We sell parts for small radio-controlled rock crawlers through our own web shop. We need a micro digital metal-gear servo to steer 1/24 scale models; most returns of servos this size are for stripped gears or loose steering.

1. Torque: 0.333 N m at stall on 6 V, and 0.11 N m held for minutes. Supply is 4.8 to 6 V from the receiver, which gives at most 1.5 A.
2. Motion: 90 degrees to each side of neutral, and 60 degrees in 0.10 s unloaded at 6 V. Total free play at the output must stay under 2 degrees.
3. Fit: the common 23 x 11.5 x 24 mm body, not counting mounting ears, shaft and small raised details. It passes through an opening of 23.4 x 11.9 mm and takes two M2 screws at 27.6 mm pitch. The output axis lies 5.75 mm from the middle of the opening. There is room for 35 mm over the ears, 17 mm below the mounting face and 15 mm above it.
4. Horns: 15 teeth on 3.95 mm, with an M2 screw. Customers push them on by thumb, with about 30 N.
5. Receiver: three 0.64 mm square pins at 2.54 mm, JR pattern, up to 220 mm away; command pulses may be only 3 V high.
6. Mass: 14 g at most.
7. Use: outdoors, in dust and wet grass.
8. Abuse: it must survive full torque against either end of travel. It ships in a padded envelope, and the lead must stand a 10 N tug.
9. Supply: 200,000 a year at a middle price. The maker produces small plastic and metal parts. It cannot cut gear teeth finer than module 0.3, and its moulded holes vary by about 0.05 mm.

# The design

**What the last gear pair carries**

Stall sets the strength. The output wheel has a pitch radius of 4.35 mm, so its teeth see 333 / 4.35 = 77 N, or 85 N along the 25-degree pressure line. Speed sets the ratio: 60 degrees in 0.10 s is 100 rpm at the output.

A motor that fits the case upright is a flat can, 8 x 10 x 11.1 mm, giving 36,000 rpm free and 1.7 mN m at stall. A ratio of 360 would put its free speed at exactly 100 rpm, with nothing left for friction. At 327 the free speed is 110 rpm. Losing 6% in lead and bridge, and assuming 64% efficiency over the gears, stall torque is 1.6 mN m x 327 x 0.64 = 0.335 N m. Neither target is shown yet: the efficiency is a guess, and gear friction and seal drag still come off the speed.

**Five stages in an 11.5 mm case**

The motor stands upright at one end, with the potentiometer under the output at the other. Lying down, the motor would need a crown gear; upright, every axis is parallel and every gear is a plain spur.

With walls of 0.8 mm the gear room is 9.9 mm wide. Most of the train zigzags between two axes 6.0 mm apart: a fixed pin and the output itself. Four stages look cheaper. But with 2.64:1 in the last stage, the other three would need 5:1 each, and on 6.0 mm centres that is a wheel of 5.0 mm pitch radius in a half-width of 4.95 mm. So there are five stages: 10:19, 9:45, 13:47, 13:47 and 11:29. The largest wheels have a tip radius of 4.8 mm and clear the walls by about 0.12 mm.

The first gear hangs with its pinion down. Its wheel then shares a level with the third gear's wheel, which saves one level of height. Wheels that overlap lie at least 0.3 mm apart, and gears have 0.10 to 0.15 mm of end play.

**Teeth the shop can make**

The first four stages are module 0.2, which the shop cannot cut, and on a compound gear a cutter would also run into the wheel beside the pinion. Metal injection moulding makes wheel and pinion in one piece, and 200,000 a year spreads the cost of the moulds. Each gate sits in a dimple 0.2 mm deep, so its scar stays off the running face. Bores are reamed before hardening.

Brass wheels are the alternative, but they fail at the last mesh. Contact pressure between two steel gears there is √(85 x 113,000 x 1.98 / (π x 2.0)) ≈ 1,700 MPa. A brass wheel would lower that by less than a fifth, still several times its yield strength. All four compound gears and the output wheel are therefore hardened 42CrMo4. Root stress in the last pinion is about 77 / (2.0 x 0.3 x 0.31) = 410 MPa, with 0.31 as the form factor.

The motor pinion carries only 1.7 / 1.0 = 1.7 N, so it is brass, cut from drawn pinion wire and pressed on the motor shaft.

**An output in three pieces**

The output needs hard teeth, a tapped and splined end, and a hard, slender axle. One steel piece would make the spline and thread slow to cut. I split it:

- The shaft is turned brass. Its weakest section is the 3.5 mm groove under the spline, around the M2 thread: 333 N mm / 7.5 mm³ = 44 MPa in shear.
- The wheel is pressed on. Fifteen hard serrations in its bore bite 0.04 mm into the brass; I estimate a hold of 1.2 N m, to be tested.
- The tail is a ground steel pin. It carries the third gear, runs in the potentiometer's bush and turns the wiper through a flat.

A 4 x 7 x 2 mm ball bearing takes the upper end. A plain plastic bore would carry the load at first, but its wear would go straight into free play. A thumb push passes down the tail to its collar and into a pad on the deck. A pull goes from the shaft's hub into the bearing.

**Holding the axes in plastic**

Gear centres depend on the case. Glass-filled PBT is chosen over nylon because it takes up almost no water, so the centres hold in wet grass. Three injection mouldings, a middle case with a deck and two covers, let gears go in from above and electrics from below.

Moulded holes are too loose for module 0.2. The four seats in the deck are cored small and reamed together in one jig; the cover's main pin seat is reamed from the bearing pocket. The two gear pins, one in a hole and one in a slot, locate the top cover, so the screws only clamp.

The motor's round sides are wider than the room under the deck. They are let into the walls, which leaves 0.65 mm of plastic there.

**Stops at the ends of travel**

A lug on the output wheel meets the ends of a track in the top cover at 95 degrees, 5 beyond the driven travel. At stall it presses with 80 N on 0.99 x 0.9 mm, or 90 MPa. That is high for the plastic, even before heat and the rotor's momentum are counted. The stop needs a larger face or a steel insert before release.

**Board, lead and plug**

The board lies under the motor, whose tabs solder straight into it. The bridge is good for 5 A against 1.2 A at stall. The pulse goes to a TTL input, which accepts 3 V. The lead is 250 mm long, with a JR plug. It leaves through a slot in the bottom cover, where a tongue on the middle case squeezes the 0.8 mm cores to 0.65 mm. A tie keeps it folded in the envelope.

**Building and opening it**

1. Potentiometer and motor go in from below; pins and tail are pressed in from above.
2. The second gear, motor pinion, first, third and fourth gears follow, greased.
3. The output is pressed on the tail, whose point stands 0.2 mm out below the potentiometer to rest on an anvil.
4. The top cover goes on with its bearing, then the board and bottom cover, and four screws close the case. Sealant goes on each seam and into the lead slot before its cover, and over the screw heads last.
5. The final test stores the neutral.

The same screws open it, but the sealant has to be cut before the covers come off. The gears stay trapped under the pressed-on output, so a worn train means a new servo.

**Against the brief**

- Stall torque: 0.335 N m calculated against 0.333; to be tested with the shaft seal fitted, as the efficiency is assumed.
- Held torque: rated at 0.11 N m. The winding then gives off 0.42² x 5 = 0.9 W; temperature to be tested, and firmware must throttle the motor from 70 °C. That would end the hold, so the minutes until then have to be worked out.
- Supply: met at stall, with 4.8 to 6 V and 1.2 A. A reversal at full speed would briefly draw almost twice that, over the receiver's 1.5 A. Firmware, which is not part of this design, must therefore let the motor drop below a tenth of its free speed before reversing it, which would keep the draw to (6 + 0.6) / 5 = 1.3 A; to be tested. Each reversal takes longer for it.
- Travel: met, with stops at 95 degrees each way.
- Speed: 110 rpm free against 100 needed; to be tested with gear friction and the shaft seal.
- Free play: 0.04 mm of backlash per mesh adds up to about 0.8 degrees. Bore play and seat tolerances could more than double that and reach the 2-degree limit; to be tested. The worst case must be added up first, and if it is too much, the last pair needs less backlash, with closer seats and bores.
- Fit: outer sizes met, at 23 x 11.5 x 24 mm, as are the 27.6 mm screw pitch and the output axis at 5.75 mm. The body has 0.2 mm a side in the opening; it is 31.7 mm over the ears, 14.7 below the mounting face and 13.3 above, against 35, 17 and 15. The lead is thicker than that gap, so the servo goes in tilted, lead end first; in a thick plate that is to be tested. The ear holes are 2.4 mm: moulded holes vary by 0.05 mm, so at 2.0 mm some M2 screws would have to be turned through. That leaves (31.7 - 27.6) / 2 - 1.2 = 0.85 mm of plastic outside them.
- Horns: size and screw met. The flutes have round bottoms, so grip in customers' horns is to be tested.
- Thumb push: 30 N gives 16 MPa on the pad; bending of the 0.9 mm deck is to be tested.
- Receiver: JR plug, reach (250 mm of lead against 220) and 3 V pulse (TTL needs 2.0 V) met.
- Mass: estimated at 12 g; to be weighed.
- Dust and wet: missed for water and fine dust. Lips and a collar only keep coarse dirt out, so sealant closes the seams, screw heads and lead slot. It is a kind without silicone, whose vapour fouls motor brushes. The shaft is still open to water and fine dust, and needs a rubber seal before release. Its room and its drag have to be worked out, as speed is tight and stall torque has only 2 N mm to spare.
- End of travel: not shown, at 90 MPa on the stop; the changed stop is to be tested over repeated hits. Firmware must cut the drive after 3 s of stall.
- Envelope and 10 N tug: to be tested.
- Volume and price: not costed. Moulds for five steel gears and the reaming are the items to watch.

There is no clutch, so a hard knock on a wheel goes into the last gear pair. That and its contact pressure stay open: shock load and tooth life have to be worked out before release. If they fall short, the pair needs a wider face, or the buyer must be asked about horns with a servo saver.

The shaft seal and the changed stop are not yet in the model.

design.py (build123d, millimetres) builds the pieces and their assembly, and ends with product, the parts list, where each made piece names the folder of its shop programs. Its other words: bodies: what moves as one, the first standing still; joins: how the copies of a body hold; joints: a tree, each at 0 in the pose drawn; flexible: thin and springy; stops: copies that meet at the end of a range; couples: gears, screws, belts and cables; cables: drawn only; order: each copy with the way it comes from, and how far; show: about six seconds of the product at work; in_place: wound, tied or threaded where it sits; yearly: how many are made in a year; spec: the ratings, loads, sizes and flows of such a product; drives: what moves each axis; tolerances: datums, sizes and fits that matter, by piece. Part 1 of 2:

FILE: design.py
"""Micro digital metal-gear servo, 23 x 11.5 x 24 mm, 4.8 to 6 V, 0.333 N m at stall."""

import math
from typing import NamedTuple

from build123d import *


# ---------------------------------------------------------------- case
CASE_L, CASE_W, CASE_H = 23.0, 11.5, 24.0
CORNER_R, EDGE_R = 0.8, 0.25
WALL, FLOOR = 0.8, 0.8  # thin, so that the wheels clear the sides
ROOM_L, ROOM_W, ROOM_R, ROOT_R = CASE_L - 2 * WALL, CASE_W - 2 * WALL, 0.4, 0.25
DRAFT, TOP_DRAFT, LIP_DRAFT = 0.5, 1.0, 3
SEAM_Z, DECK_Z, SHOULDER_Z = 6.6, 14.7, 20.4
CEILING_Z = SHOULDER_Z - FLOOR
LIP_PLAY, GUIDE_PLAY, LEAD_IN = 0.1, 0.05, 0.2

# Mounting tabs for M2 screws, over an opening of 23.4 x 11.9
TAB_SPAN, TAB_T, TAB_R = 31.7, 1.6, 1.5
TAB_PITCH, TAB_HOLE = 27.6, 2.4

# Gear tower
OUTPUT_X, CENTRES = 5.75, 6.0
PIN_X = OUTPUT_X - CENTRES
BIG_LOBE_R, SMALL_LOBE_R, LOBE_WALL, WAIST_R = 5.6, 3.3, 0.8, 0.6
COLLAR_D, COLLAR_TOP_D, COLLAR_H = 5.6, 4.7, 0.5
KNOB_D, KNOB_TOP_D, KNOB_H = 2.1, 1.8, 1.2
LABEL_X, LABEL_L, LABEL_W, LABEL_T, LABEL_R = -7.5, 5.2, 9.0, 0.1, 0.6

# Bottom cover
BASE_L = CASE_L - 0.2
SLOPE_X, SLOPE = 7.2, 32
RECESS_X, RECESS_Y, RECESS_R = 9.15, 3.4, 0.9
MOTOR_END_SEAT_Z, LEAD_END_SEAT_Z = 0.9, 3.1
SLOT_W, SLOT_Z, SLOT_DRAFT, LEAD_PINCH = 2.6, 3.2, 4, 0.15  # way out for the lead

# Case screws and their posts
SCREW_D, SCREW_PITCH, SCREW_HEAD_D, SCREW_HEAD_H = 1.2, 0.3, 2.0, 0.7
LONG_SCREW_L, SHORT_SCREW_L, SCREW_THREAD_L = 18.0, 16.0, 5.0
SCREW_X, SCREW_Y = 10.2, 4.45
SCREW_HOLE, SCREW_PILOT, POST_R, PILOT_POST_R, POST_GAP = 1.35, 1.05, 1.45, 1.25, 1.0
SCREW_PLACES = [(sx * SCREW_X, sy * SCREW_Y) for sx in (-1, 1) for sy in (-1, 1)]

# Deck, ribs and lips of the middle case
DECK_T, PAD_H, RIB_T = 0.9, 0.1, 0.8
UNDER_DECK_Z = DECK_Z - DECK_T
LIP_H, END_LIP_L, SIDE_LIP_L, SIDE_LIP_X = 0.6, 5.0, 4.0, 6.3
GUIDE_H, GUIDE_L, END_GUIDE_Y, PARTITION_Z = 1.0, 0.9, 2.5, 9.0

# ---------------------------------------------------------------- bought units
MOTOR_X = -6.0
MOTOR_D, MOTOR_FLATS, MOTOR_L, MOTOR_CAP_L, MOTOR_CAN_T = 10.0, 8.0, 11.1, 1.6, 0.4
MOTOR_NOSE_D, MOTOR_NOSE_H, MOTOR_BOSS_D = 3.0, 0.7, 2.6
MOTOR_SHAFT_D, MOTOR_SHAFT_L, MOTOR_BUSH_PLAY = 1.0, 2.75, 0.01
MOTOR_TAB_Y, MOTOR_TAB_W, MOTOR_TAB_T, MOTOR_TAB_L = 3.2, 0.8, 0.2, 1.3
MOTOR_PLAY, MOTOR_NOSE_PLAY = 0.04, 0.02
ARMATURE_D, ARMATURE_L, AIR_GAP = 6.2, 5.0, 0.2

POT_D, POT_H, POT_BUSH_D, POT_PLAY = 8.0, 3.0, 2.0, 0.03
POT_ROTOR_D, POT_ROTOR_H, POT_HUB_D, POT_LID = 5.4, 1.4, 2.6, 0.7
POT_LUG_X, POT_LUG_PITCH, POT_LUG_L = -3.3, 2.0, 1.0
POT_BORE, POT_FLAT = 1.5, 0.41  # the rotor's flatted hole; the flat is measured from the axis

BEARING_BORE, BEARING_D, BEARING_W = 4.0, 7.0, 2.0  # MR74
BEARING_INNER_D, BEARING_OUTER_BORE, BALL_D = 4.8, 6.2, 1.0
BEARING_Z = CASE_H - LOBE_WALL - BEARING_W

MAIN_PIN_D, MAIN_PIN_L, MAIN_PIN_Z = 1.2, 11.0, 12.7
SHORT_PIN_D, SHORT_PIN_L = 0.8, 5.5
PIN_PRESS, BUSH_PRESS, BEARING_PRESS = 0.01, 0.02, 0.01  # light, as the filled plastic stretches little
PIN_PLAY, COVER_PIN_PLAY = 0.03, 0.02
MAIN_SEAT_D, SHORT_SEAT_D, BUSH_SEAT_D = MAIN_PIN_D - PIN_PRESS, SHORT_PIN_D - PIN_PRESS, POT_BUSH_D - BUSH_PRESS
MOTOR_SEAT_D, POCKET_D = MOTOR_NOSE_D + MOTOR_NOSE_PLAY, BEARING_D - BEARING_PRESS
COVER_SEAT_D, PIN_SLOT_W = MAIN_PIN_D + COVER_PIN_PLAY, SHORT_PIN_D + COVER_PIN_PLAY
PIN_BOSS_D, BOSS_RIB_W, PIN_END_GAP, PIN_SLOT_ROOM = 2.6, 2.1, 0.2, 0.2

# ---------------------------------------------------------------- board
BOARD_T, BOARD_W, BOARD_X0, BOARD_X1, BOARD_CORNER = 0.8, 9.4, -10.4, 8.2, 2.8
BOARD_Z = UNDER_DECK_Z - MOTOR_L - BOARD_T
BOARD_BOSS_HOLE, BOARD_TAB_HOLE, BOARD_WIRE_HOLE = 2.8, 1.0, 0.5
LEAD_PAD_X, LEAD_PAD_PITCH = 6.7, 1.25
POT_WIRE_X, POT_WIRE_Y, POT_WIRE_PITCH = 4.4, -3.7, 1.3
POT_WIRE_HOLES = [(POT_WIRE_X + k * POT_WIRE_PITCH, POT_WIRE_Y) for k in range(3)]
CUSHION_X, CUSHION_L, CUSHION_W, CUSHION_T = -7.3, 5.6, 4.4, 1.5
LEDGE_X, LEDGE_Y, LEDGE_GAP = 0.8, 4.1, 0.25  # where the board's underside is bare; it meets them before its parts meet the floor


# ---------------------------------------------------------------- gear train, 327:1
class Teeth(NamedTuple):
    module: float
    count: int
    shift: float
    pressure_angle: float
    addendum: float
    dedendum: float

    @property
    def pitch_r(self):
        return self.module * self.count / 2

    @property
    def tip_r(self):
        return self.pitch_r + self.module * (self.addendum + self.shift)

    @property
    def root_r(self):
        return self.pitch_r - self.module * (self.dedendum - self.shift)


class Gear(NamedTuple):
    wheel: Teeth
    pinion: Teeth
    wheel_face: float
    height: float
    bore: float


BACKLASH = 0.04  # of each mesh; centres that close by the seats' whole tolerance take up 0.03
WHEEL_ADDENDUM, ROOT_CLEARANCE = 1.1, 0.3  # in modules


def stage(module, pinion, wheel, shift, addendum, pressure_angle=20):
    """A pinion and the wheel that it drives, shifted by equal and opposite amounts; the pinion's addendum leaves it a tip land."""
    return (Teeth(module, pinion, shift, pressure_angle, addendum, WHEEL_ADDENDUM + ROOT_CLEARANCE),
            Teeth(module, wheel, -shift, pressure_angle, WHEEL_ADDENDUM, addendum + ROOT_CLEARANCE))


# With the seats at their widest and all play taken up, each mesh keeps a contact ratio over 1 (1.4 as drawn)
MOTOR_PINION, WHEEL_1 = stage(0.2, 10, 19, 0.4, 0.95)
PINION_1, WHEEL_2 = stage(0.2, 9, 45, 0.55, 0.85)
PINION_2, WHEEL_3 = stage(0.2, 13, 47, 0.6, 0.9)
PINION_3, WHEEL_4 = stage(0.2, 13, 47, 0.6, 0.9)
PINION_4, OUTPUT_WHEEL = stage(0.3, 11, 29, 0.15, 1.0, pressure_angle=25)  # 77 N at stall: both are hardened steel

# The gears touch only at their noses, and the wheels lie further apart than any of them can float
FACE_1, FACE_2, FACE_3, FACE_4, OUTPUT_FACE = 0.6, 0.6, 0.9, 1.2, 2.0
WHEEL_GAP, GEAR_END_PLAY, END_PLAY, NOSE_H, NOSE_STEP, BORE_CHAMFER = 0.3, 0.15, 0.1, 0.1, 0.03, 0.08
DIMPLE_D, DIMPLE_DEPTH = 0.8, 0.2  # the gate's scar lies sunk in it
GEAR_2_Z = DECK_Z + PAD_H
GEAR_3_Z = GEAR_2_Z + FACE_2 + WHEEL_GAP
GEAR_4_Z = GEAR_3_Z + FACE_3 + WHEEL_GAP
OUTPUT_Z = GEAR_4_Z + FACE_4 + WHEEL_GAP
MOTOR_PINION_L, MOTOR_PINION_PRESS = 0.8, 0.02  # tight on the motor's h6 shaft at every limit, also warm
GEAR_1_TOP_Z = UNDER_DECK_Z + MOTOR_SHAFT_L - GEAR_END_PLAY

# Output tail: the third gear's axle, whose collar takes a push on the horn into the deck
TAIL_D, TAIL_PRESS, TAIL_FLAT_PRESS, TAIL_FLAT_L = POT_BORE, 0.01, 0.03, 2.6
TAIL_COLLAR_D, TAIL_COLLAR_H, TAIL_ROOT_R = 2.5, GEAR_3_Z - GEAR_2_Z, 0.05
TAIL_POINT, TAIL_CHAMFER = (0.5, 0.35), (0.5, 0.2)  # along and across
SOCKET_D, SOCKET_L, SOCKET_DRILL_D, SOCKET_REAM_L, SOCKET_SINK_D = 1.5, 3.0, 1.4, 2.55, 1.7
TAIL_AXLE_D, TAIL_FLAT = SOCKET_D + TAIL_PRESS, POT_FLAT + TAIL_FLAT_PRESS
TAIL_L = GEAR_2_Z - UNDER_DECK_Z + POT_H + LEAD_IN  # its point stands out under the potentiometer, for the anvil
TAIL_H = OUTPUT_Z + SOCKET_L - GEAR_2_Z

# Output shaft; heights from the underside of its wheel
SPIGOT_D, SPIGOT_PRESS, SPIGOT_CHAMFER, HUB_D = 4.0, 0.08, 0.3, 4.7
SERRATIONS, SERRATION_D, SERRATION_DEPTH = 15, 0.7, 0.2  # in the wheel's bore
NECK_D, TIP_Z = BEARING_BORE, 28.0
OUTPUT_H = TIP_Z - OUTPUT_Z
HUB_H = BEARING_Z - GEAR_END_PLAY - OUTPUT_Z
# Micro servo horn spline, 15 teeth on 3.95, with an M2 horn screw
SPLINE_D, SPLINE_L, SPLINE_TEETH, SPLINE_CHAMFER = 3.95, 2.7, 15, (0.5, 0.3)
RELIEF_D, RELIEF_DROP, RELIEF_FLANK = 3.5, 2.55, 0.3  # the groove under the teeth
FLUTE_D, FLUTE_DEPTH = 1.0, 0.2  # flutes with a round bottom
FLUTE_R = SPLINE_D / 2 - FLUTE_DEPTH + FLUTE_D / 2
HORN_THREAD, HORN_PITCH, HORN_THREAD_L, HORN_DRILL_L, HORN_SINK_D = 2.0, 0.4, 4.0, 5.2, 2.5

GEAR_1 = Gear(WHEEL_1, PINION_1, FACE_1, GEAR_1_TOP_Z - GEAR_2_Z, SHORT_PIN_D + PIN_PLAY)
GEAR_2 = Gear(WHEEL_2, PINION_2, FACE_2, GEAR_4_Z - GEAR_2_Z, MAIN_PIN_D + PIN_PLAY)
GEAR_3 = Gear(WHEEL_3, PINION_3, FACE_3, OUTPUT_Z - END_PLAY - GEAR_3_Z, TAIL_AXLE_D + PIN_PLAY)
GEAR_4 = Gear(WHEEL_4, PINION_4, FACE_4, OUTPUT_Z + OUTPUT_FACE + GEAR_END_PLAY - GEAR_4_Z, MAIN_PIN_D + PIN_PLAY)

# The lug on the output wheel runs in a track round the bearing, whose ends lie beyond the driven travel
TRAVEL, OVERTRAVEL = 90, 5
LUG_R, LUG_H, LUG_ANGLE = 3.65, 1.2, 12
STOP_ANGLE = TRAVEL + OVERTRAVEL + LUG_ANGLE
ROOF_Z = GEAR_4_Z + GEAR_4.height + GEAR_END_PLAY
TRACK_Z = OUTPUT_Z + OUTPUT_FACE + LUG_H + WHEEL_GAP


def short_pin_place():
    """The short pin stands one centre distance from the motor and one from the main pin."""
    to_motor, to_pin = MOTOR_PINION.pitch_r + WHEEL_1.pitch_r, PINION_1.pitch_r + WHEEL_2.pitch_r
    base = PIN_X - MOTOR_X
    along = (base**2 + to_motor**2 - to_pin**2) / (2 * base)
    return MOTOR_X + along, math.sqrt(to_motor**2 - along**2)


OUTPUT_AT, PIN_AT, SHORT_PIN_AT, MOTOR_AT = (OUTPUT_X, 0), (PIN_X, 0), short_pin_place(), (MOTOR_X, 0)
THRUST_PADS = [(PIN_AT, MAIN_PIN_D), (SHORT_PIN_AT, SHORT_PIN_D), (OUTPUT_AT, PIN_BOSS_D / 2)]  # place and radius

# ---------------------------------------------------------------- lead and plug
# JR servo plug at its standard size: three sockets at 2.54 for the 0.64 square pins of a receiver
PLUG_L, PLUG_W, PLUG_T, PLUG_PITCH, PLUG_KEY = 14.0, 7.9, 2.6, 2.54, 0.6
PLUG_NOSE_L, PLUG_NOSE_STEP, PLUG_FRONT_WALL = 9.0, 0.1, 0.7
PLUG_CELL, PLUG_MOUTH = 1.8, 1.0
WINDOW_X, WINDOW_L, LATCH_W, LATCH_SLIT = 3.9, 1.9, 1.4, 0.2
CONTACT_L, CONTACT_BOX, CONTACT_BOX_L, CONTACT_T, CONTACT_CRIMP_D = 12.0, 1.7, 4.9, 0.2, 1.3
PLUG_AT, PLUG_TURN = (-8.6, -7.5), -4
WIRE_D, POT_WIRE_D = 0.8, 0.6
# The whole 250 of the lead lies in four even turns side by side
HANK_X0, HANK_X1, HANK_LEFT_Y, HANK_RIGHT_Y, HANK_BEND, HANK_TURNS = -4.0, 13.6, -12.6, -11.2, 1.6, 4
TIE_X, TIE_Y, TIE_W, TIE_T = 5.0, -9.7, 1.4, 0.2

BASE = (Align.CENTER, Align.CENTER, Align.MIN)
TOP = (Align.CENTER, Align.CENTER, Align.MAX)


def level(z):
    return Plane.XY.offset(z)


def lean(height, angle=DRAFT):
    """How far a drafted wall moves over this height."""
    return height * math.tan(math.radians(angle))


def polar(radius, angle):
    return radius * math.cos(angle), radius * math.sin(angle)


def heading(start, end):
    return math.degrees(math.atan2(end[1] - start[1], end[0] - start[0]))


def sector(inner_r, outer_r, half_angle, z=0.0):
    """Part of a ring round the z axis, to both sides of +x."""
    with BuildSketch(level(z)) as ring:
        with BuildLine():
            inner, outer = (CenterArc((0, 0), r, -half_angle, 2 * half_angle) for r in (inner_r, outer_r))
            Line(inner @ 0, outer @ 0)
            Line(inner @ 1, outer @ 1)
        make_face()
    return ring.sketch


def drafted(outline, height, angle=DRAFT):
    """A level outline raised (or sunk) by height, its sides leaning in by the draft angle."""
    way = (0, 0, math.copysign(1, height))
    prisms = []
    for face in outline.faces():
        with BuildPart() as prism:
            extrude(face, amount=abs(height), dir=way)
            sides = prism.faces().filter_by(lambda f: abs(f.normal_at().Z) < 0.01)
            draft(sides, Plane(face.center(), z_dir=way), angle)
        prisms.append(prism.part)
    return prisms


def corner_blocks(z, reach_x, reach_y, radius, ends=(-1, 1)):
    """Outlines that fill the case's corners, from reach_x and reach_y outward."""
    size = 6
    with BuildSketch(level(z)) as blocks:
        with Locations(*[(sx * (reach_x + size / 2), sy * (reach_y + size / 2)) for sx in ends for sy in (-1, 1)]):
            RectangleRounded(size, size, radius)
    return blocks.sketch


def posts(z, radius=POST_R):
    return corner_blocks(z, SCREW_X - radius, SCREW_Y - radius, radius)


def motor_relief(z_closed, z_open):
    """Room for the round sides of the motor's can, drafted toward the open end; the two screw holes beside it open into it."""
    height, radius = abs(z_open - z_closed), MOTOR_D / 2 + MOTOR_PLAY
    with BuildPart() as relief:
        with Locations(Plane((*MOTOR_AT, z_closed), x_dir=(1, 0, 0), z_dir=(0, 0, z_open - z_closed))):
            Cone(radius, radius + lean(height), height, align=BASE)
            Box(MOTOR_FLATS + WALL, CASE_W, height, align=BASE, mode=Mode.INTERSECT)
        with BuildSketch(level(z_closed)) as gaps:
            for screw in SCREW_PLACES[:2]:
                with Locations(screw):
                    Rectangle(2 * POST_R, POST_GAP, rotation=heading(screw, MOTOR_AT), align=(Align.MIN, Align.CENTER))
        add(drafted(gaps.sketch, z_open - z_closed, -DRAFT))
        with Locations(*[(*screw, min(z_closed, z_open)) for screw in SCREW_PLACES[:2]]):
            Cylinder(SCREW_HOLE / 2, height, align=BASE)
    return relief.part


def slope_wedge(inset):
    """Side outline of all that lies under the bottom cover's slope, or under a face inset from it."""
    x0 = SLOPE_X - inset / math.sin(math.radians(SLOPE))
    with BuildSketch(Plane.XZ) as wedge:
        Polygon((x0, 0), (CASE_L, 0), (CASE_L, lean(CASE_L - x0, SLOPE)), align=None)
    return wedge.sketch


def floor_edges(body):
    """The edges of the bottom cover's floor and slope."""
    floor, slope = body.faces().filter_by(lambda face: face.normal_at().Z < -0.5)
    return floor.edges() + slope.edges()


def slot_outline(z0, z1, play=0.0):
    """The lead's slot in the end wall between two heights; it opens upward."""
    low, high = (SLOT_W / 2 + lean(z - SLOT_Z, SLOT_DRAFT) - play for z in (z0, z1))
    with BuildSketch(Plane.YZ) as slot:
        Polygon((-low, z0), (low, z0), (high, z1), (-high, z1), align=None)
    return slot.sketch


# ================================================================ case
def tower_room_outline(z):
    """The inside of the tower's two lobes."""
    with BuildSketch(level(z)) as lobes:
        with Locations(OUTPUT_AT):
            Circle(BIG_LOBE_R - LOBE_WALL)
        SlotCenterPoint(((PIN_X + OUTPUT_X) / 2, 0), PIN_AT, 2 * (SMALL_LOBE_R - LOBE_WALL))
        fillet(lobes.vertices().filter_by(lambda v: PIN_X + 1 < v.X < OUTPUT_X), WAIST_R)
    return lobes.sketch


def top_cover_room():
    """The hollow of the top cover: gear room, tower, stops, bearing pocket and pin seats"""
    depth = CEILING_Z - DECK_Z
    boss_z, wheel_4_top = GEAR_1_TOP_Z + GEAR_END_PLAY, GEAR_4_Z + FACE_4 + WHEEL_GAP
    with BuildPart() as room:
        with BuildSketch(level(DECK_Z)):
            RectangleRounded(ROOM_L, ROOM_W, ROOM_R)
        extrude(amount=depth, taper=DRAFT)
        add(drafted(posts(CEILING_Z, PILOT_POST_R), -depth), mode=Mode.SUBTRACT)
        fillet(room.edges().group_by(Axis.Z)[-1], ROOT_R)
        # Boss of the short pin: cut back to a half round where the fourth wheel passes
        with BuildSketch(level(CEILING_Z)):
            with Locations(SHORT_PIN_AT):
                Circle(PIN_BOSS_D / 2 - END_PLAY)
        extrude(amount=boss_z - CEILING_Z, taper=DRAFT, mode=Mode.SUBTRACT)
        with BuildSketch(level(GEAR_1_TOP_Z)):
            with Locations(PIN_AT):
                Circle(math.dist(PIN_AT, SHORT_PIN_AT))
            with Locations(SHORT_PIN_AT):
                Circle(PIN_BOSS_D / 2, mode=Mode.INTERSECT)
        extrude(amount=wheel_4_top - GEAR_1_TOP_Z)
        # Its seat is a slot that points at the main pin: the two pins alone locate the cover
        with BuildSketch(level(GEAR_1_TOP_Z)):
            with Locations(SHORT_PIN_AT):
                SlotCenterToCenter(PIN_SLOT_ROOM, PIN_SLOT_W, rotation=heading(SHORT_PIN_AT, PIN_AT))
        extrude(amount=UNDER_DECK_Z + SHORT_PIN_L + PIN_END_GAP - GEAR_1_TOP_Z)
        with Locations((*SHORT_PIN_AT, boss_z)):
            Cone(SHORT_PIN_D / 2 + LEAD_IN, SHORT_PIN_D / 2 - LEAD_IN / 2, 3 * LEAD_IN, align=BASE)
        # The two lobes, round the output wheel and its pinion; they run down through the ceiling's fillet
        extrude(tower_room_outline(CEILING_Z - ROOT_R), amount=ROOF_Z - CEILING_Z + ROOT_R)
        # Track of the lug; its two ends are the stops
        track = sector(COLLAR_D / 2, BIG_LOBE_R - LOBE_WALL, STOP_ANGLE, ROOF_Z)
        extrude(Pos(*OUTPUT_AT) * track, amount=TRACK_Z - ROOF_Z, dir=(0, 0, 1))
        # Coring round the main pin's boss, which holds the fourth gear down, and which a rib ties to the bearing's boss
        with BuildSketch(level(ROOF_Z)) as coring:
            SlotCenterPoint(((PIN_X + OUTPUT_X) / 2, 0), PIN_AT, 2 * (SMALL_LOBE_R - LOBE_WALL))
            with Locations(OUTPUT_AT):
                Circle(BEARING_D / 2 + LOBE_WALL, mode=Mode.SUBTRACT)
            with Locations(PIN_AT):
                Circle(PIN_BOSS_D / 2, mode=Mode.SUBTRACT)
                Rectangle(CENTRES, BOSS_RIB_W, align=(Align.MIN, Align.CENTER), mode=Mode.SUBTRACT)
            fillet(coring.vertices().group_by(Axis.X)[-1], ROOT_R)
        extrude(amount=CASE_H - LOBE_WALL - ROOF_Z)
        with Locations((*PIN_AT, ROOF_Z)):
            Cylinder(COVER_SEAT_D / 2, MAIN_PIN_Z + MAIN_PIN_L + PIN_END_GAP - ROOF_Z, align=BASE)
            Cone(MAIN_PIN_D / 2 + LEAD_IN, MAIN_PIN_D / 2, LEAD_IN, align=BASE)
        # Pocket for the MR74 bearing, with a lead-in at the roof and at the track, and relieved over the inner ring
        pocket_r = POCKET_D / 2
        with Locations((*OUTPUT_AT, ROOF_Z)):
            Cylinder(pocket_r, BEARING_Z + BEARING_W - ROOF_Z, align=BASE)
            Cylinder(COLLAR_D / 2, BEARING_Z + BEARING_W + END_PLAY - ROOF_Z, align=BASE)
            Cone(pocket_r + END_PLAY, pocket_r, 1.5 * LEAD_IN, align=BASE)
        with BuildPart(mode=Mode.PRIVATE) as mouth:
            Cone(pocket_r + END_PLAY, pocket_r, LEAD_IN, align=BASE)
            extrude(sector(COLLAR_D / 2, BIG_LOBE_R, STOP_ANGLE), amount=LEAD_IN, dir=(0, 0, 1), mode=Mode.INTERSECT)
        add(Pos(*OUTPUT_AT, TRACK_Z) * mouth.part)
        # Pilot holes of the case screws
        with Locations(*[(x, y, DECK_Z) for x, y in SCREW_PLACES]):
            Cylinder(SCREW_PILOT / 2, depth, align=BASE)
            Cone(SCREW_HOLE / 2, SCREW_PILOT / 2, LEAD_IN, align=BASE)
    return room.part


def make_top_cover():
    with BuildPart() as cover:
        with BuildSketch(level(DECK_Z)):
            RectangleRounded(CASE_L, CASE_W, CORNER_R)
        extrude(amount=SHOULDER_Z - DECK_Z, taper=TOP_DRAFT)
        fillet(cover.edges().group_by(Axis.Z)[-1], EDGE_R)
        # Mounting tabs
        with BuildPart() as tabs:
            with BuildSketch(level(DECK_Z)):
                RectangleRounded(TAB_SPAN, CASE_W, TAB_R)
            extrude(amount=TAB_T, taper=TOP_DRAFT)
            fillet(tabs.edges().group_by(Axis.Z)[-1], EDGE_R * 0.6)
            with GridLocations(TAB_PITCH, 0, 2, 1):
                Hole(TAB_HOLE / 2, CASE_H)
        # Two-lobed gear tower
        with BuildPart() as tower:
            with BuildSketch(level(CEILING_Z)):
                with Locations(OUTPUT_AT):
                    Circle(BIG_LOBE_R)
                SlotCenterPoint(((PIN_X + OUTPUT_X) / 2, 0), PIN_AT, 2 * SMALL_LOBE_R)
            extrude(amount=CASE_H - CEILING_Z, taper=TOP_DRAFT)
            fillet(tower.edges().group_by(Axis.Z)[-1], EDGE_R)
        # Knob over the main pin, collar round the shaft
        with Locations((*PIN_AT, CASE_H)):
            Cone(KNOB_D / 2, KNOB_TOP_D / 2, KNOB_H, align=BASE)
        fillet(cover.edges().group_by(Axis.Z)[-1], EDGE_R)
        with Locations((*OUTPUT_AT, CASE_H)):
            Cone(COLLAR_D / 2, COLLAR_TOP_D / 2, COLLAR_H, align=BASE)
            Cylinder(NECK_D / 2 + END_PLAY, 4 * COLLAR_H, mode=Mode.SUBTRACT)
        add(top_cover_room(), mode=Mode.SUBTRACT)
    return cover.part


def middle_case_room():
    """The hollow under the deck, with the pockets of motor and potentiometer"""
    depth = UNDER_DECK_Z - SEAM_Z
    flat = MOTOR_FLATS / 2 + MOTOR_PLAY
    with BuildPart() as room:
        with BuildSketch(level(SEAM_Z)):
            RectangleRounded(ROOM_L, ROOM_W, ROOM_R)
        extrude(amount=depth, taper=DRAFT)
        add(drafted(posts(UNDER_DECK_Z), -depth), mode=Mode.SUBTRACT)
        fillet(room.edges().group_by(Axis.Z)[-1], ROOT_R)
        add(motor_relief(UNDER_DECK_Z, SEAM_Z))
        # Partition along the motor's flat, and the boss of the main pin
        with BuildSketch(level(UNDER_DECK_Z)):
            with Locations((MOTOR_X + flat + RIB_T / 2, 0)):
                Rectangle(RIB_T, CASE_W)
        extrude(amount=PARTITION_Z - UNDER_DECK_Z, taper=DRAFT, mode=Mode.SUBTRACT)
        with BuildSketch(level(UNDER_DECK_Z)):
            with Locations(PIN_AT):
                Circle(PIN_BOSS_D / 2)
            with Locations(((MOTOR_X + flat + OUTPUT_X - POT_D / 2) / 2, 0)):
                Rectangle(OUTPUT_X - POT_D / 2 - MOTOR_X - flat - 2 * POT_PLAY, RIB_T)
        extrude(amount=MAIN_PIN_Z - FLOOR - UNDER_DECK_Z, mode=Mode.SUBTRACT)
    return room.part


def make_middle_case():
    flat = MOTOR_FLATS / 2 + MOTOR_PLAY
    guide_x, guide_y = BASE_L / 2 - WALL - GUIDE_PLAY, ROOM_W / 2 - GUIDE_PLAY
    lip_x, lip_y = ROOM_L / 2 - LIP_PLAY - RIB_T / 2, ROOM_W / 2 - LIP_PLAY - RIB_T / 2
    with BuildPart() as case:
        with BuildSketch(level(SEAM_Z)):
            RectangleRounded(CASE_L, CASE_W, CORNER_R)
        extrude(amount=DECK_Z - SEAM_Z, taper=DRAFT)
        add(middle_case_room(), mode=Mode.SUBTRACT)
        # Ribs that hold the potentiometer's sides and the motor's outer flat, and two beside the lead that lean on the posts
        side_rib_x, taper = OUTPUT_X - POT_D / 4, lean(UNDER_DECK_Z - SEAM_Z)
        side_in, side_out = POT_D / 2 + POT_PLAY + taper, (CASE_W - WALL) / 2
        end_in, end_out = flat - MOTOR_X + taper, (CASE_L - WALL) / 2
        with BuildSketch(level(SEAM_Z)):
            with Locations(*[(side_rib_x, sy * (side_in + side_out) / 2) for sy in (-1, 1)]):
                Rectangle(RIB_T, side_out - side_in)
            with Locations((-(end_in + end_out) / 2, 0)):
                Rectangle(end_out - end_in, RIB_T)
            with Locations(*[(guide_x - GUIDE_L, sy * (END_GUIDE_Y + RIB_T / 4)) for sy in (-1, 1)]):
                Rectangle(end_out - guide_x + GUIDE_L, 1.5 * RIB_T, align=(Align.MIN, Align.CENTER))
        extrude(amount=UNDER_DECK_Z - SEAM_Z, taper=-DRAFT)
        # Four of the ribs run on past the seam and guide the bottom cover
        with BuildSketch(level(SEAM_Z)):
            with Locations(*[(side_rib_x, sy * (side_in + guide_y) / 2) for sy in (-1, 1)]):
                Rectangle(RIB_T, guide_y - side_in)
            with Locations(*[(guide_x - GUIDE_L, sy * END_GUIDE_Y) for sy in (-1, 1)]):
                Rectangle(GUIDE_L, RIB_T, align=(Align.MIN, Align.CENTER))
        extrude(amount=-GUIDE_H, taper=LIP_DRAFT)
        # Tongue that shuts the slot and pinches the lead
        tongue = slot_outline(SLOT_Z + WIRE_D - LEAD_PINCH, SEAM_Z, GUIDE_PLAY)
        extrude(Pos(ROOM_L / 2, 0, 0) * tongue, amount=WALL, dir=(1, 0, 0))
        # Lips that keep dirt out of the seam and leave the top cover free to find its pins
        with BuildSketch(level(DECK_Z)):
            with GridLocations(2 * lip_x, 0, 2, 1):
                Rectangle(RIB_T, END_LIP_L)
            with GridLocations(2 * SIDE_LIP_X, 2 * lip_y, 2, 2):
                Rectangle(SIDE_LIP_L, RIB_T)
        extrude(amount=LIP_H, taper=LIP_DRAFT)
        # Thrust pads under the gears and under the tail's collar
        for at, radius in THRUST_PADS:
            with Locations((*at, DECK_Z)):
                Cylinder(radius, PAD_H, align=BASE)
        # Seats of pins, motor nose and potentiometer bush
        with Locations((*PIN_AT, GEAR_2_Z)):
            CounterSinkHole(MAIN_SEAT_D / 2, MAIN_PIN_D / 2 + PAD_H, GEAR_2_Z - MAIN_PIN_Z, 60)
        with Locations((*SHORT_PIN_AT, GEAR_2_Z)):
            CounterSinkHole(SHORT_SEAT_D / 2, SHORT_PIN_D / 2 + PAD_H, DECK_T + PAD_H, 60)
        for at, d in ((MOTOR_AT, MOTOR_SEAT_D), (OUTPUT_AT, BUSH_SEAT_D)):
            with Locations((*at, UNDER_DECK_Z)):
                Cylinder(d / 2, DECK_T + PAD_H, align=BASE, mode=Mode.SUBTRACT)
                Cone(d / 2 + LEAD_IN / 2, d / 2, LEAD_IN, align=BASE, mode=Mode.SUBTRACT)
        with Locations(*[(x, y, SEAM_Z) for x, y in SCREW_PLACES]):
            Cylinder(SCREW_HOLE / 2, DECK_Z - SEAM_Z, align=BASE, mode=Mode.SUBTRACT)
    return case.part


def bottom_cover_room():
    """The hollow of the bottom cover, with screw posts and the board's ledges standing in it"""
    depth = SEAM_Z - FLOOR
    with BuildPart() as room:
        with BuildSketch(level(SEAM_Z)):
            RectangleRounded(BASE_L - 2 * WALL, ROOM_W, ROOM_R)
        extrude(amount=-depth, taper=DRAFT)
        extrude(slope_wedge(FLOOR), amount=CASE_W, both=True, mode=Mode.SUBTRACT)
        fillet(floor_edges(room), ROOT_R)
        add(drafted(posts(FLOOR), depth), mode=Mode.SUBTRACT)
        # Walls round the recesses of the screw heads
        for end, seat_z in ((-1, MOTOR_END_SEAT_Z), (1, LEAD_END_SEAT_Z)):
            blocks = corner_blocks(FLOOR, RECESS_X - WALL, RECESS_Y - WALL, RECESS_R + WALL, [end])
            add(drafted(blocks, seat_z + WALL - FLOOR), mode=Mode.SUBTRACT)
        add(motor_relief(BOARD_Z, SEAM_Z))
        # Ledges under the board
        with BuildSketch(level(FLOOR)):
            with Locations(*[(LEDGE_X, sy * (LEDGE_Y + 1)) for sy in (-1, 1)]):
                Rectangle(RIB_T, 2)
        extrude(amount=BOARD_Z - LEDGE_GAP - FLOOR, taper=TOP_DRAFT, mode=Mode.SUBTRACT)
    return room.part


def make_bottom_cover():
    with BuildPart() as cover:
        with BuildSketch(level(SEAM_Z)):
            RectangleRounded(BASE_L, CASE_W, CORNER_R)
        extrude(amount=-SEAM_Z, taper=DRAFT)
        extrude(slope_wedge(0), amount=CASE_W, both=True, mode=Mode.SUBTRACT)
        fillet(floor_edges(cover), EDGE_R)
        # Corner recesses for the screw heads
        for end, seat_z in ((-1, MOTOR_END_SEAT_Z), (1, LEAD_END_SEAT_Z)):
            recesses = corner_blocks(0, RECESS_X - lean(seat_z), RECESS_Y - lean(seat_z), RECESS_R, [end])
            add(drafted(recesses, seat_z), mode=Mode.SUBTRACT)
        add(bottom_cover_room(), mode=Mode.SUBTRACT)
        extrude(Pos(SCREW_X, 0, 0) * slot_outline(SLOT_Z, SEAM_Z), amount=2, dir=(1, 0, 0), mode=Mode.SUBTRACT)
        with Locations(*[(x, y, 0) for x, y in SCREW_PLACES]):
            Cylinder(SCREW_HOLE / 2, SEAM_Z, align=BASE, mode=Mode.SUBTRACT)
    return cover.part


def make_label():
    with BuildPart() as label:
        with BuildSketch():
            RectangleRounded(LABEL_L, LABEL_W, LABEL_R)
        extrude(amount=LABEL_T)
    return label.part


def case_screw(length):
    with BuildPart() as screw:
        Cylinder(SCREW_HEAD_D / 2, SCREW_HEAD_H, align=BASE)
        fillet(screw.edges().group_by(Axis.Z)[-1], SCREW_HEAD_H / 2)
        with BuildSketch(level(SCREW_HEAD_H)):
            Rectangle(SCREW_D, SCREW_PITCH)
            Rectangle(SCREW_PITCH, SCREW_D)
        extrude(amount=-SCREW_HEAD_H * 0.7, mode=Mode.SUBTRACT)
        Cylinder(SCREW_D / 2, length, align=TOP)
        chamfer(screw.edges().group_by(Axis.Z)[0], SCREW_PITCH / 2)
    return screw.part


def make_long_case_screw():
    return case_screw(LONG_SCREW_L)


def make_short_case_screw():
    return case_screw(SHORT_SCREW_L)


# ================================================================ gears
def tooth_outline(teeth):
    """Involute spur teeth with rounded roots; one tooth points along +x."""
    alpha = math.radians(teeth.pressure_angle)
    base_r, step = teeth.pitch_r * math.cos(alpha), 2 * math.pi / teeth.count
    foot_r = max(base_r, teeth.root_r + ROOT_CLEARANCE * teeth.module)

    def half_angle(radius):
        roll = math.acos(min(1, base_r / radius))
        at_pitch = (math.pi / 2 + 2 * teeth.shift * math.tan(alpha) - BACKLASH / teeth.module / 2) / teeth.count
        return at_pitch + math.tan(alpha) - alpha - math.tan(roll) + roll

    radii = (foot_r, (foot_r + teeth.tip_r) / 2, teeth.tip_r)
    with BuildSketch() as outline:
        with BuildLine():
            for middle in (k * step for k in range(teeth.count)):
                rising, falling = ([polar(r, middle + side * half_angle(r)) for r in radii] for side in (-1, 1))
                ThreePointArc(*rising)
                ThreePointArc(rising[-1], polar(teeth.tip_r, middle), falling[-1])
                ThreePointArc(*falling)
                ThreePointArc(falling[0], polar(teeth.root_r, middle + step / 2), polar(foot_r, middle + step - half_angle(foot_r)))
        make_face()
    return outline.sketch


def gate_radius(wheel, bore):
    """A wheel is gated on its flat face, midway between bore and teeth."""
    return (bore / 2 + wheel.root_r) / 2


def compound_gear(gear):
    """A wheel standing on z = 0 with its pinion on top, in one piece; a plain nose on the pinion takes the thrust."""
    with BuildPart() as part:
        extrude(tooth_outline(gear.wheel), amount=gear.wheel_face, dir=(0, 0, 1))
        extrude(tooth_outline(gear.pinion), amount=gear.height - NOSE_H, dir=(0, 0, 1))
        Cylinder(gear.pinion.root_r - NOSE_STEP, gear.height, align=BASE)
        Cylinder(gear.bore / 2, gear.height, align=BASE, mode=Mode.SUBTRACT)
        chamfer(part.edges().filter_by(lambda e: e.is_closed).group_by(Edge.radius)[0], BORE_CHAMFER)
        with Locations((gate_radius(gear.wheel, gear.bore), 0, 0)):
            Cylinder(DIMPLE_D / 2, DIMPLE_DEPTH, align=BASE, mode=Mode.SUBTRACT)
    return part.part


def make_first_gear():
    return compound_gear(GEAR_1)


def make_second_gear():
    return compound_gear(GEAR_2)


def make_third_gear():
    return compound_gear(GEAR_3)


def make_fourth_gear():
    return compound_gear(GEAR_4)


def make_motor_pinion():
    with BuildPart() as pinion:
        extrude(tooth_outline(MOTOR_PINION), amount=MOTOR_PINION_L, dir=(0, 0, 1))
        Cylinder((MOTOR_SHAFT_D - MOTOR_PINION_PRESS) / 2, MOTOR_PINION_L, align=BASE, mode=Mode.SUBTRACT)
        chamfer(pinion.edges().filter_by(lambda e: e.is_closed), BORE_CHAMFER)
    return pinion.part


def serration_grooves():
    """Grooves in the output wheel's bore; the hard teeth between them bite into the brass spigot."""
    with BuildPart() as grooves:
        with PolarLocations(SPIGOT_D / 2 + SERRATION_DEPTH - SERRATION_D / 2, SERRATIONS):
            Cylinder(SERRATION_D / 2, OUTPUT_FACE, align=BASE)
    return grooves.part


def make_output_wheel():
    """The stop lug stands on the teeth that never come into mesh"""
    with BuildPart() as wheel:
        extrude(tooth_outline(OUTPUT_WHEEL), amount=OUTPUT_FACE, dir=(0, 0, 1))
        extrude(sector(LUG_R, OUTPUT_WHEEL.tip_r, LUG_ANGLE), amount=OUTPUT_FACE + LUG_H, dir=(0, 0, 1))
        Cylinder(SPIGOT_D / 2, OUTPUT_FACE, align=BASE, mode=Mode.SUBTRACT)
        chamfer(wheel.edges().filter_by(lambda e: e.is_closed), 2 * BORE_CHAMFER)
        add(serration_grooves(), mode=Mode.SUBTRACT)
        with Locations((gate_radius(OUTPUT_WHEEL, SPIGOT_D), 0, 0)):
            Cylinder(DIMPLE_D / 2, DIMPLE_DEPTH, align=BASE, mode=Mode.SUBTRACT)
    return wheel.part


def make_output_shaft():
    """From below: the spigot for the wheel, the hub between wheel and bearing, the bearing's seat, a groove and the spline."""
    along, across = SPLINE_CHAMFER
    spigot_r, spline_r, groove_z = (SPIGOT_D + SPIGOT_PRESS) / 2, SPLINE_D / 2, OUTPUT_H - RELIEF_DROP
    with BuildPart() as shaft:
        with BuildSketch(Plane.XZ):
            Polygon((0, 0), (spigot_r - SPIGOT_CHAMFER / 2, 0), (spigot_r, SPIGOT_CHAMFER), (spigot_r, OUTPUT_FACE),
                    (HUB_D / 2, OUTPUT_FACE), (HUB_D / 2, HUB_H), (NECK_D / 2, HUB_H),
                    (NECK_D / 2, groove_z - RELIEF_FLANK), (RELIEF_D / 2, groove_z), (spline_r, groove_z + RELIEF_FLANK),
                    (spline_r, OUTPUT_H - along), (spline_r - across, OUTPUT_H), (0, OUTPUT_H), align=None)
        revolve()
        with Locations((0, 0, OUTPUT_H)):
            with PolarLocations(FLUTE_R, SPLINE_TEETH):
                Cylinder(FLUTE_D / 2, SPLINE_L, align=TOP, mode=Mode.SUBTRACT)
            CounterSinkHole(HORN_THREAD / 2, HORN_SINK_D / 2, HORN_THREAD_L, 90)
            Hole((HORN_THREAD - HORN_PITCH) / 2, HORN_DRILL_L)
        # Reamed socket for the tail, which stops on its flat floor
        with Locations(Plane.XY.rotated((180, 0, 0))):
            CounterSinkHole(SOCKET_D / 2, SOCKET_SINK_D / 2, SOCKET_REAM_L, 90)
            Hole(SOCKET_DRILL_D / 2, SOCKET_L)
    return shaft.part


def make_output_tail():
    """Steel pin whose collar stands on z = 0: the output is pressed on above, and the flat below is tight in the potentiometer"""
    with BuildPart() as tail:
        with BuildSketch(Plane.XZ) as outline:
            Polygon((0, -TAIL_L), (TAIL_D / 2 - TAIL_POINT[1], -TAIL_L), (TAIL_D / 2, TAIL_POINT[0] - TAIL_L), (TAIL_D / 2, 0),
                    (TAIL_COLLAR_D / 2, 0), (TAIL_COLLAR_D / 2, TAIL_COLLAR_H), (TAIL_AXLE_D / 2, TAIL_COLLAR_H),
                    (TAIL_AXLE_D / 2, TAIL_H - TAIL_CHAMFER[0]), (TAIL_AXLE_D / 2 - TAIL_CHAMFER[1], TAIL_H), (0, TAIL_H), align=None)
            fillet(outline.vertices().filter_by_position(Axis.Y, 0, TAIL_COLLAR_H).sort_by(Axis.X)[:2], TAIL_ROOT_R)
        revolve()
        with Locations((TAIL_FLAT, 0, -TAIL_L)):
            Box(TAIL_D, TAIL_D, TAIL_FLAT_L, align=(Align.MIN, Align.CENTER, Align.MIN), mode=Mode.SUBTRACT)
    return tail.part


def ground_pin(d, length):
    with BuildPart() as pin:
        Cylinder(d / 2, length, align=BASE)
        chamfer(pin.edges().filter_by(GeomType.CIRCLE), d / 8)
    return pin.part


def make_main_pin():
    return ground_pin(MAIN_PIN_D, MAIN_PIN_L)


def make_short_pin():
    return ground_pin(SHORT_PIN_D, SHORT_PIN_L)


def make_bearing_inner_ring():
    with BuildPart() as ring:
        Cylinder(BEARING_INNER_D / 2, BEARING_W, align=BASE)
        Cylinder(BEARING_BORE / 2, BEARING_W, align=BASE, mode=Mode.SUBTRACT)
        chamfer(ring.edges().filter_by(GeomType.CIRCLE).group_by(Edge.radius)[0], END_PLAY)
    return ring.part


def make_bearing_outer_ring():
    with BuildPart() as ring:
        Cylinder(BEARING_D / 2, BEARING_W, align=BASE)
        chamfer(ring.edges().filter_by(GeomType.CIRCLE), END_PLAY)
        Cylinder(BEARING_OUTER_BORE / 2, BEARING_W, align=BASE, mode=Mode.SUBTRACT)
        with Locations((0, 0, BEARING_W / 2)):
            Cylinder(BEARING_OUTER_BORE / 2, BALL_D)
            Cylinder(BEARING_INNER_D / 2 + 0.02, BALL_D, mode=Mode.SUBTRACT)
    return ring.part


# ================================================================ motor, potentiometer, board
def motor_outline(z, inset=0.0):
    with BuildSketch(level(z)) as outline:
        Circle(MOTOR_D / 2 - inset)
        Rectangle(MOTOR_FLATS - 2 * inset, MOTOR_D, mode=Mode.INTERSECT)
    return outline.sketch

def make_motor_can():
    """Steel can with its two ferrite magnets and front bush; the front face lies on z = 0."""
    length = MOTOR_L - MOTOR_CAP_L
    with BuildPart() as can:
        extrude(motor_outline(0), amount=-length)
        fillet(can.edges().group_by(Axis.Z)[-1], MOTOR_CAN_T)
        extrude(motor_outline(-MOTOR_CAN_T, MOTOR_CAN_T), amount=-length, mode=Mode.SUBTRACT)
        with BuildSketch(level(-length / 2)):
            Circle(MOTOR_D / 2 - MOTOR_CAN_T / 2)
            Circle(ARMATURE_D / 2 + AIR_GAP, mode=Mode.SUBTRACT)
            Rectangle(ARMATURE_D - 0.6, MOTOR_D, mode=Mode.INTERSECT)
        extrude(amount=ARMATURE_L / 2 + 0.5, both=True)
        Cylinder(MOTOR_NOSE_D / 2, MOTOR_NOSE_H, align=BASE)
        Cylinder((MOTOR_SHAFT_D + MOTOR_BUSH_PLAY) / 2, 4 * MOTOR_NOSE_H, mode=Mode.SUBTRACT)
    return can.part


def make_motor_end_cap():
    """Brush carrier with the two solder tabs; the rear bush is open, so that an anvil can back the shaft."""
    with BuildPart() as cap:
        extrude(motor_outline(-MOTOR_L), amount=MOTOR_CAP_L)
        extrude(motor_outline(-MOTOR_L + FLOOR, 2 * MOTOR_CAN_T), amount=MOTOR_CAP_L, mode=Mode.SUBTRACT)
        with Locations((0, 0, -MOTOR_L)):
            Cylinder(MOTOR_BOSS_D / 2, BOARD_T, align=TOP)
            Cylinder((MOTOR_SHAFT_D + MOTOR_BUSH_PLAY) / 2, FLOOR + BOARD_T, mode=Mode.SUBTRACT)
            with GridLocations(0, 2 * MOTOR_TAB_Y, 1, 2):
                Box(MOTOR_TAB_W, MOTOR_TAB_T, MOTOR_TAB_L, align=TOP)
    return cap.part


def make_motor_rotor():
    """Shaft, three-pole armature with its windings, and commutator."""
    middle = (MOTOR_CAP_L - MOTOR_L) / 2
    with BuildPart() as rotor:
        with Locations((0, 0, -MOTOR_L)):
            Cylinder(MOTOR_SHAFT_D / 2, MOTOR_L + MOTOR_SHAFT_L, align=BASE)
        with BuildSketch(level(middle)):
            Circle(ARMATURE_D / 2)
            with PolarLocations(ARMATURE_D / 2, 3):
                Rectangle(ARMATURE_D / 2, 0.8, mode=Mode.SUBTRACT)
        extrude(amount=ARMATURE_L / 2, both=True)
        with BuildSketch(level(middle)):
            with PolarLocations(ARMATURE_D / 4, 3, start_angle=60):
                RectangleRounded(1.6, 2.2, 0.5)
        extrude(amount=ARMATURE_L / 2 + 1, both=True)
        with Locations((0, 0, -MOTOR_L + FLOOR + END_PLAY)):
            Cylinder(MOTOR_SHAFT_D * 0.9, MOTOR_L - FLOOR - MOTOR_CAN_T - 2 * END_PLAY, align=BASE)
    return rotor.part


def make_potentiometer_body():
    """Carrier of the carbon track, with its three lugs; the top face lies on z = 0."""
    with BuildPart() as body:
        with BuildSketch():
            Circle(POT_D / 2)
            Rectangle(POT_D / 2, POT_D, align=(Align.MAX, Align.CENTER))
        extrude(amount=-POT_H)
        with Locations((0, 0, -POT_LID)):
            Cylinder(POT_ROTOR_D / 2 + END_PLAY, POT_ROTOR_H + 2 * GEAR_END_PLAY, align=TOP, mode=Mode.SUBTRACT)
            Cylinder(POT_HUB_D / 2 + POT_PLAY, POT_H, align=TOP, mode=Mode.SUBTRACT)
        Cylinder(POT_BUSH_D / 2, POT_LID, align=TOP, mode=Mode.SUBTRACT)
        with Locations((POT_LUG_X, 0, -POT_H)):
            with GridLocations(0, POT_LUG_PITCH, 1, 3):
                Box(MOTOR_TAB_T, MOTOR_TAB_W, POT_LUG_L, align=TOP)
    return body.part


def make_potentiometer_bush():
    length = POT_LID + DECK_T
    with BuildPart() as bush:
        with Locations((0, 0, -POT_LID)):
            Cylinder(POT_BUSH_D / 2, length, align=BASE)
            Cylinder((TAIL_D + PIN_PLAY) / 2, length, align=BASE, mode=Mode.SUBTRACT)
        chamfer(bush.edges().group_by(Axis.Z)[-1], END_PLAY / 2)
    return bush.part


def make_potentiometer_rotor():
    """Wiper carrier, with a flatted and countersunk hole for the output's tail."""
    top = -POT_LID - GEAR_END_PLAY
    with BuildPart() as rotor:
        with Locations((0, 0, top)):
            Cylinder(POT_ROTOR_D / 2, POT_ROTOR_H, align=TOP)
            Cylinder(POT_HUB_D / 2, POT_H + top, align=TOP)
        with BuildSketch():
            Circle(POT_BORE / 2)
            with Locations((POT_FLAT, 0)):
                Rectangle(POT_BORE, POT_BORE, align=(Align.MIN, Align.CENTER), mode=Mode.SUBTRACT)
        extrude(amount=-POT_H, mode=Mode.SUBTRACT)
        with Locations((0, 0, top)):
            Cone(POT_FLAT - END_PLAY, POT_BORE / 2 + END_PLAY, 2 * LEAD_IN, align=TOP, mode=Mode.SUBTRACT)
    return rotor.part


def board_corners():
    """The board's outline, cut off at the motor end to clear the screw posts."""
    y = BOARD_W / 2
    half = [(BOARD_X0, y - BOARD_CORNER), (BOARD_X0 + BOARD_CORNER, y), (BOARD_X1, y)]
    return [(x, -y) for x, y in half] + half[::-1]


def make_control_board():
    with BuildPart() as board:
        with BuildSketch():
            Polygon(*board_corners(), align=None)
            with Locations(MOTOR_AT):
                Circle(BOARD_BOSS_HOLE / 2, mode=Mode.SUBTRACT)
                with GridLocations(0, 2 * MOTOR_TAB_Y, 1, 2):
                    Circle(BOARD_TAB_HOLE / 2, mode=Mode.SUBTRACT)
            with Locations(*POT_WIRE_HOLES):
                Circle(BOARD_WIRE_HOLE / 2, mode=Mode.SUBTRACT)
        extrude(amount=BOARD_T)
    return board.part


def make_foam_pad():
    """Drawn at its free thickness; the board squeezes it by a quarter."""
    with BuildPart() as pad:
        with BuildSketch():
            RectangleRounded(CUSHION_L, CUSHION_W, LABEL_R)
        extrude(amount=CUSHION_T)
    return pad.part


# ================================================================ plug and tie
def make_plug_housing():
    """The mating face lies on x = 0, the latches look to -y, and the three cells stand one above the other."""
    along = (Align.MIN, Align.CENTER, Align.CENTER)
    rows = [k * PLUG_PITCH for k in (-1, 0, 1)]
    with BuildPart() as housing:
        Box(PLUG_L, PLUG_T, PLUG_W, align=along)
        chamfer(housing.edges().filter_by(Axis.X).group_by(Axis.Y)[-1], PLUG_KEY / 2)
        with Locations(*[(0, 0, sz * PLUG_W / 2) for sz in (-1, 1)]):
            Box(PLUG_NOSE_L, PLUG_T, 2 * PLUG_NOSE_STEP, align=along, mode=Mode.SUBTRACT)
        with Locations(*[(0, 0, z) for z in rows]):
            Box(PLUG_L, PLUG_MOUTH, PLUG_MOUTH, align=along, mode=Mode.SUBTRACT)
            with Locations((PLUG_FRONT_WALL, 0, 0)):
                Box(PLUG_L, PLUG_CELL, PLUG_CELL, align=along, mode=Mode.SUBTRACT)
            # Window, and the slits that free the latch behind it
            with Locations((WINDOW_X, -PLUG_T / 2, 0)):
                Box(WINDOW_L, PLUG_T, PLUG_CELL, align=along, mode=Mode.SUBTRACT)
                with Locations(*[(0, 0, sz * (LATCH_W + LATCH_SLIT) / 2) for sz in (-1, 1)]):
                    Box(PLUG_NOSE_L - WINDOW_X, PLUG_T, LATCH_SLIT, align=along, mode=Mode.SUBTRACT)
            with Locations((WINDOW_X + WINDOW_L, -PLUG_CELL / 2, 0)):
                Box(LATCH_W / 2, 2 * CONTACT_T, LATCH_W, align=along)
    return housing.part


def make_plug_contact():
    """Box socket with its crimp barrel; the latch drops in behind the box."""
    along = (Align.MIN, Align.CENTER, Align.CENTER)
    with BuildPart() as contact:
        Box(CONTACT_BOX_L, CONTACT_BOX, CONTACT_BOX, align=along)
        Box(CONTACT_BOX_L - 1, 0.62, CONTACT_BOX - 2 * CONTACT_T, align=along, mode=Mode.SUBTRACT)
        with Locations((CONTACT_BOX_L, -CONTACT_BOX / 2, 0)):
            Box(LATCH_W, 3 * CONTACT_T, LATCH_W - CONTACT_T, align=(Align.MAX, Align.CENTER, Align.CENTER))
        with BuildSketch(Plane.YZ.offset(CONTACT_BOX_L)):
            Circle(CONTACT_CRIMP_D / 2)
            Circle(WIRE_D / 2, mode=Mode.SUBTRACT)
        extrude(amount=CONTACT_L - CONTACT_BOX_L)
    return contact.part


def make_lead_tie():
    width, height = (2 * HANK_TURNS + 1) * WIRE_D, 3 * WIRE_D
    with BuildPart() as tie:
        with BuildSketch(Plane.YZ):
            RectangleRounded(width + 2 * TIE_T, height + 2 * TIE_T, WIRE_D / 2 + TIE_T)
            RectangleRounded(width, height, WIRE_D / 2, mode=Mode.SUBTRACT)
        extrude(amount=TIE_W / 2, both=True)
    return tie.part


# ================================================================ places
def in_mesh(wheel, wheel_at, wheel_turn, pinion, pinion_at):
    """The turn of a pinion that puts one of its gaps on the wheel's tooth."""
    toward = heading(wheel_at, pinion_at)
    turn = toward + 180 + 180 / pinion.count - (wheel_turn - toward) * wheel.count / pinion.count
    return turn % (360 / pinion.count)


TURN_4 = in_mesh(OUTPUT_WHEEL, OUTPUT_AT, 0, PINION_4, PIN_AT)
TURN_3 = in_mesh(WHEEL_4, PIN_AT, TURN_4, PINION_3, OUTPUT_AT)
TURN_2 = in_mesh(WHEEL_3, OUTPUT_AT, TURN_3, PINION_2, PIN_AT)
TURN_1 = in_mesh(WHEEL_2, PIN_AT, TURN_2, PINION_1, SHORT_PIN_AT)
MOTOR_TURN = in_mesh(WHEEL_1, SHORT_PIN_AT, TURN_1, MOTOR_PINION, MOTOR_AT)

MOTOR_PLACE = Location((*MOTOR_AT, UNDER_DECK_Z))
POT_PLACE = Location((*OUTPUT_AT, UNDER_DECK_Z))
PLUG_PLACE = Location((*PLUG_AT, PLUG_W / 2), (0, 0, PLUG_TURN)) * Pos(-PLUG_L, 0, 0)
HANK_Z = TIE_T + 1.5 * WIRE_D


def lead_core(row):
    """One core of the flat lead, 250 long, from its pad through the slot and the hank to its contact; row 1 lies on top."""
    side, z, in_slot = row * WIRE_D, HANK_Z + row * WIRE_D, SLOT_Z + (WIRE_D - LEAD_PINCH) / 2
    way = [
        ((LEAD_PAD_X, row * LEAD_PAD_PITCH, BOARD_Z + BOARD_T + WIRE_D / 2), (1, 0, 0)),
        ((SCREW_X, side, in_slot), (1, 0, 0)),
        ((CASE_L / 2 + 0.3, side, in_slot), (1, 0, 0)),
        ((14.3 + 0.7 * side, -2.6, 3.1 + 0.7 * side), (0, -1, -0.3)),
        ((11.4, TIE_Y + HANK_TURNS * WIRE_D + 0.3, z), (-1, -0.1, 0)),
    ]
    for lane in range(HANK_TURNS, 0, -1):
        r = HANK_BEND + (lane - 1) * WIRE_D
        way += [
            ((TIE_X, TIE_Y + lane * WIRE_D, z), (-1, 0, 0)),
            ((HANK_X0, HANK_LEFT_Y + r, z), (-1, 0, 0)),
            ((HANK_X0 - r, HANK_LEFT_Y, z), (0, -1, 0)),
            ((HANK_X0, HANK_LEFT_Y - r, z), (1, 0, 0)),
            ((TIE_X, TIE_Y - lane * WIRE_D, z), (1, 0, 0)),
            ((HANK_X1, HANK_RIGHT_Y - r, z), (1, 0, 0)),
            ((HANK_X1 + r, HANK_RIGHT_Y, z), (0, 1, 0)),
            ((HANK_X1, HANK_RIGHT_Y + r, z), (-1, 0, 0)),
        ]
    into_plug = (*polar(-1, math.radians(PLUG_TURN)), 0)
    way += [
        ((TIE_X, TIE_Y, z), (-1, 0, 0)),
        ((0.0, TIE_Y - 0.6, PLUG_W / 2 + side), (-1, 0.2, 0)),
        ((-4.0, PLUG_AT[1] - 0.4, PLUG_W / 2 + side), (-1, 0.2, 0)),
        (tuple((PLUG_PLACE * Pos(PLUG_L, 0, row * PLUG_PITCH)).position), into_plug),
        (tuple((PLUG_PLACE * Pos(CONTACT_L - 1, 0, row * PLUG_PITCH)).position), into_plug),
    ]
    return [["case", list(point), list(direction)] for point, direction in way]


def potentiometer_wire(k):
    lug = (OUTPUT_X + POT_LUG_X, (k - 1) * POT_LUG_PITCH, UNDER_DECK_Z - POT_H - POT_LUG_L)
    return [["case", [*POT_WIRE_HOLES[k], BOARD_Z + BOARD_T], [0, 0, 1]], ["case", list(lug), [0, 0, 1]]]
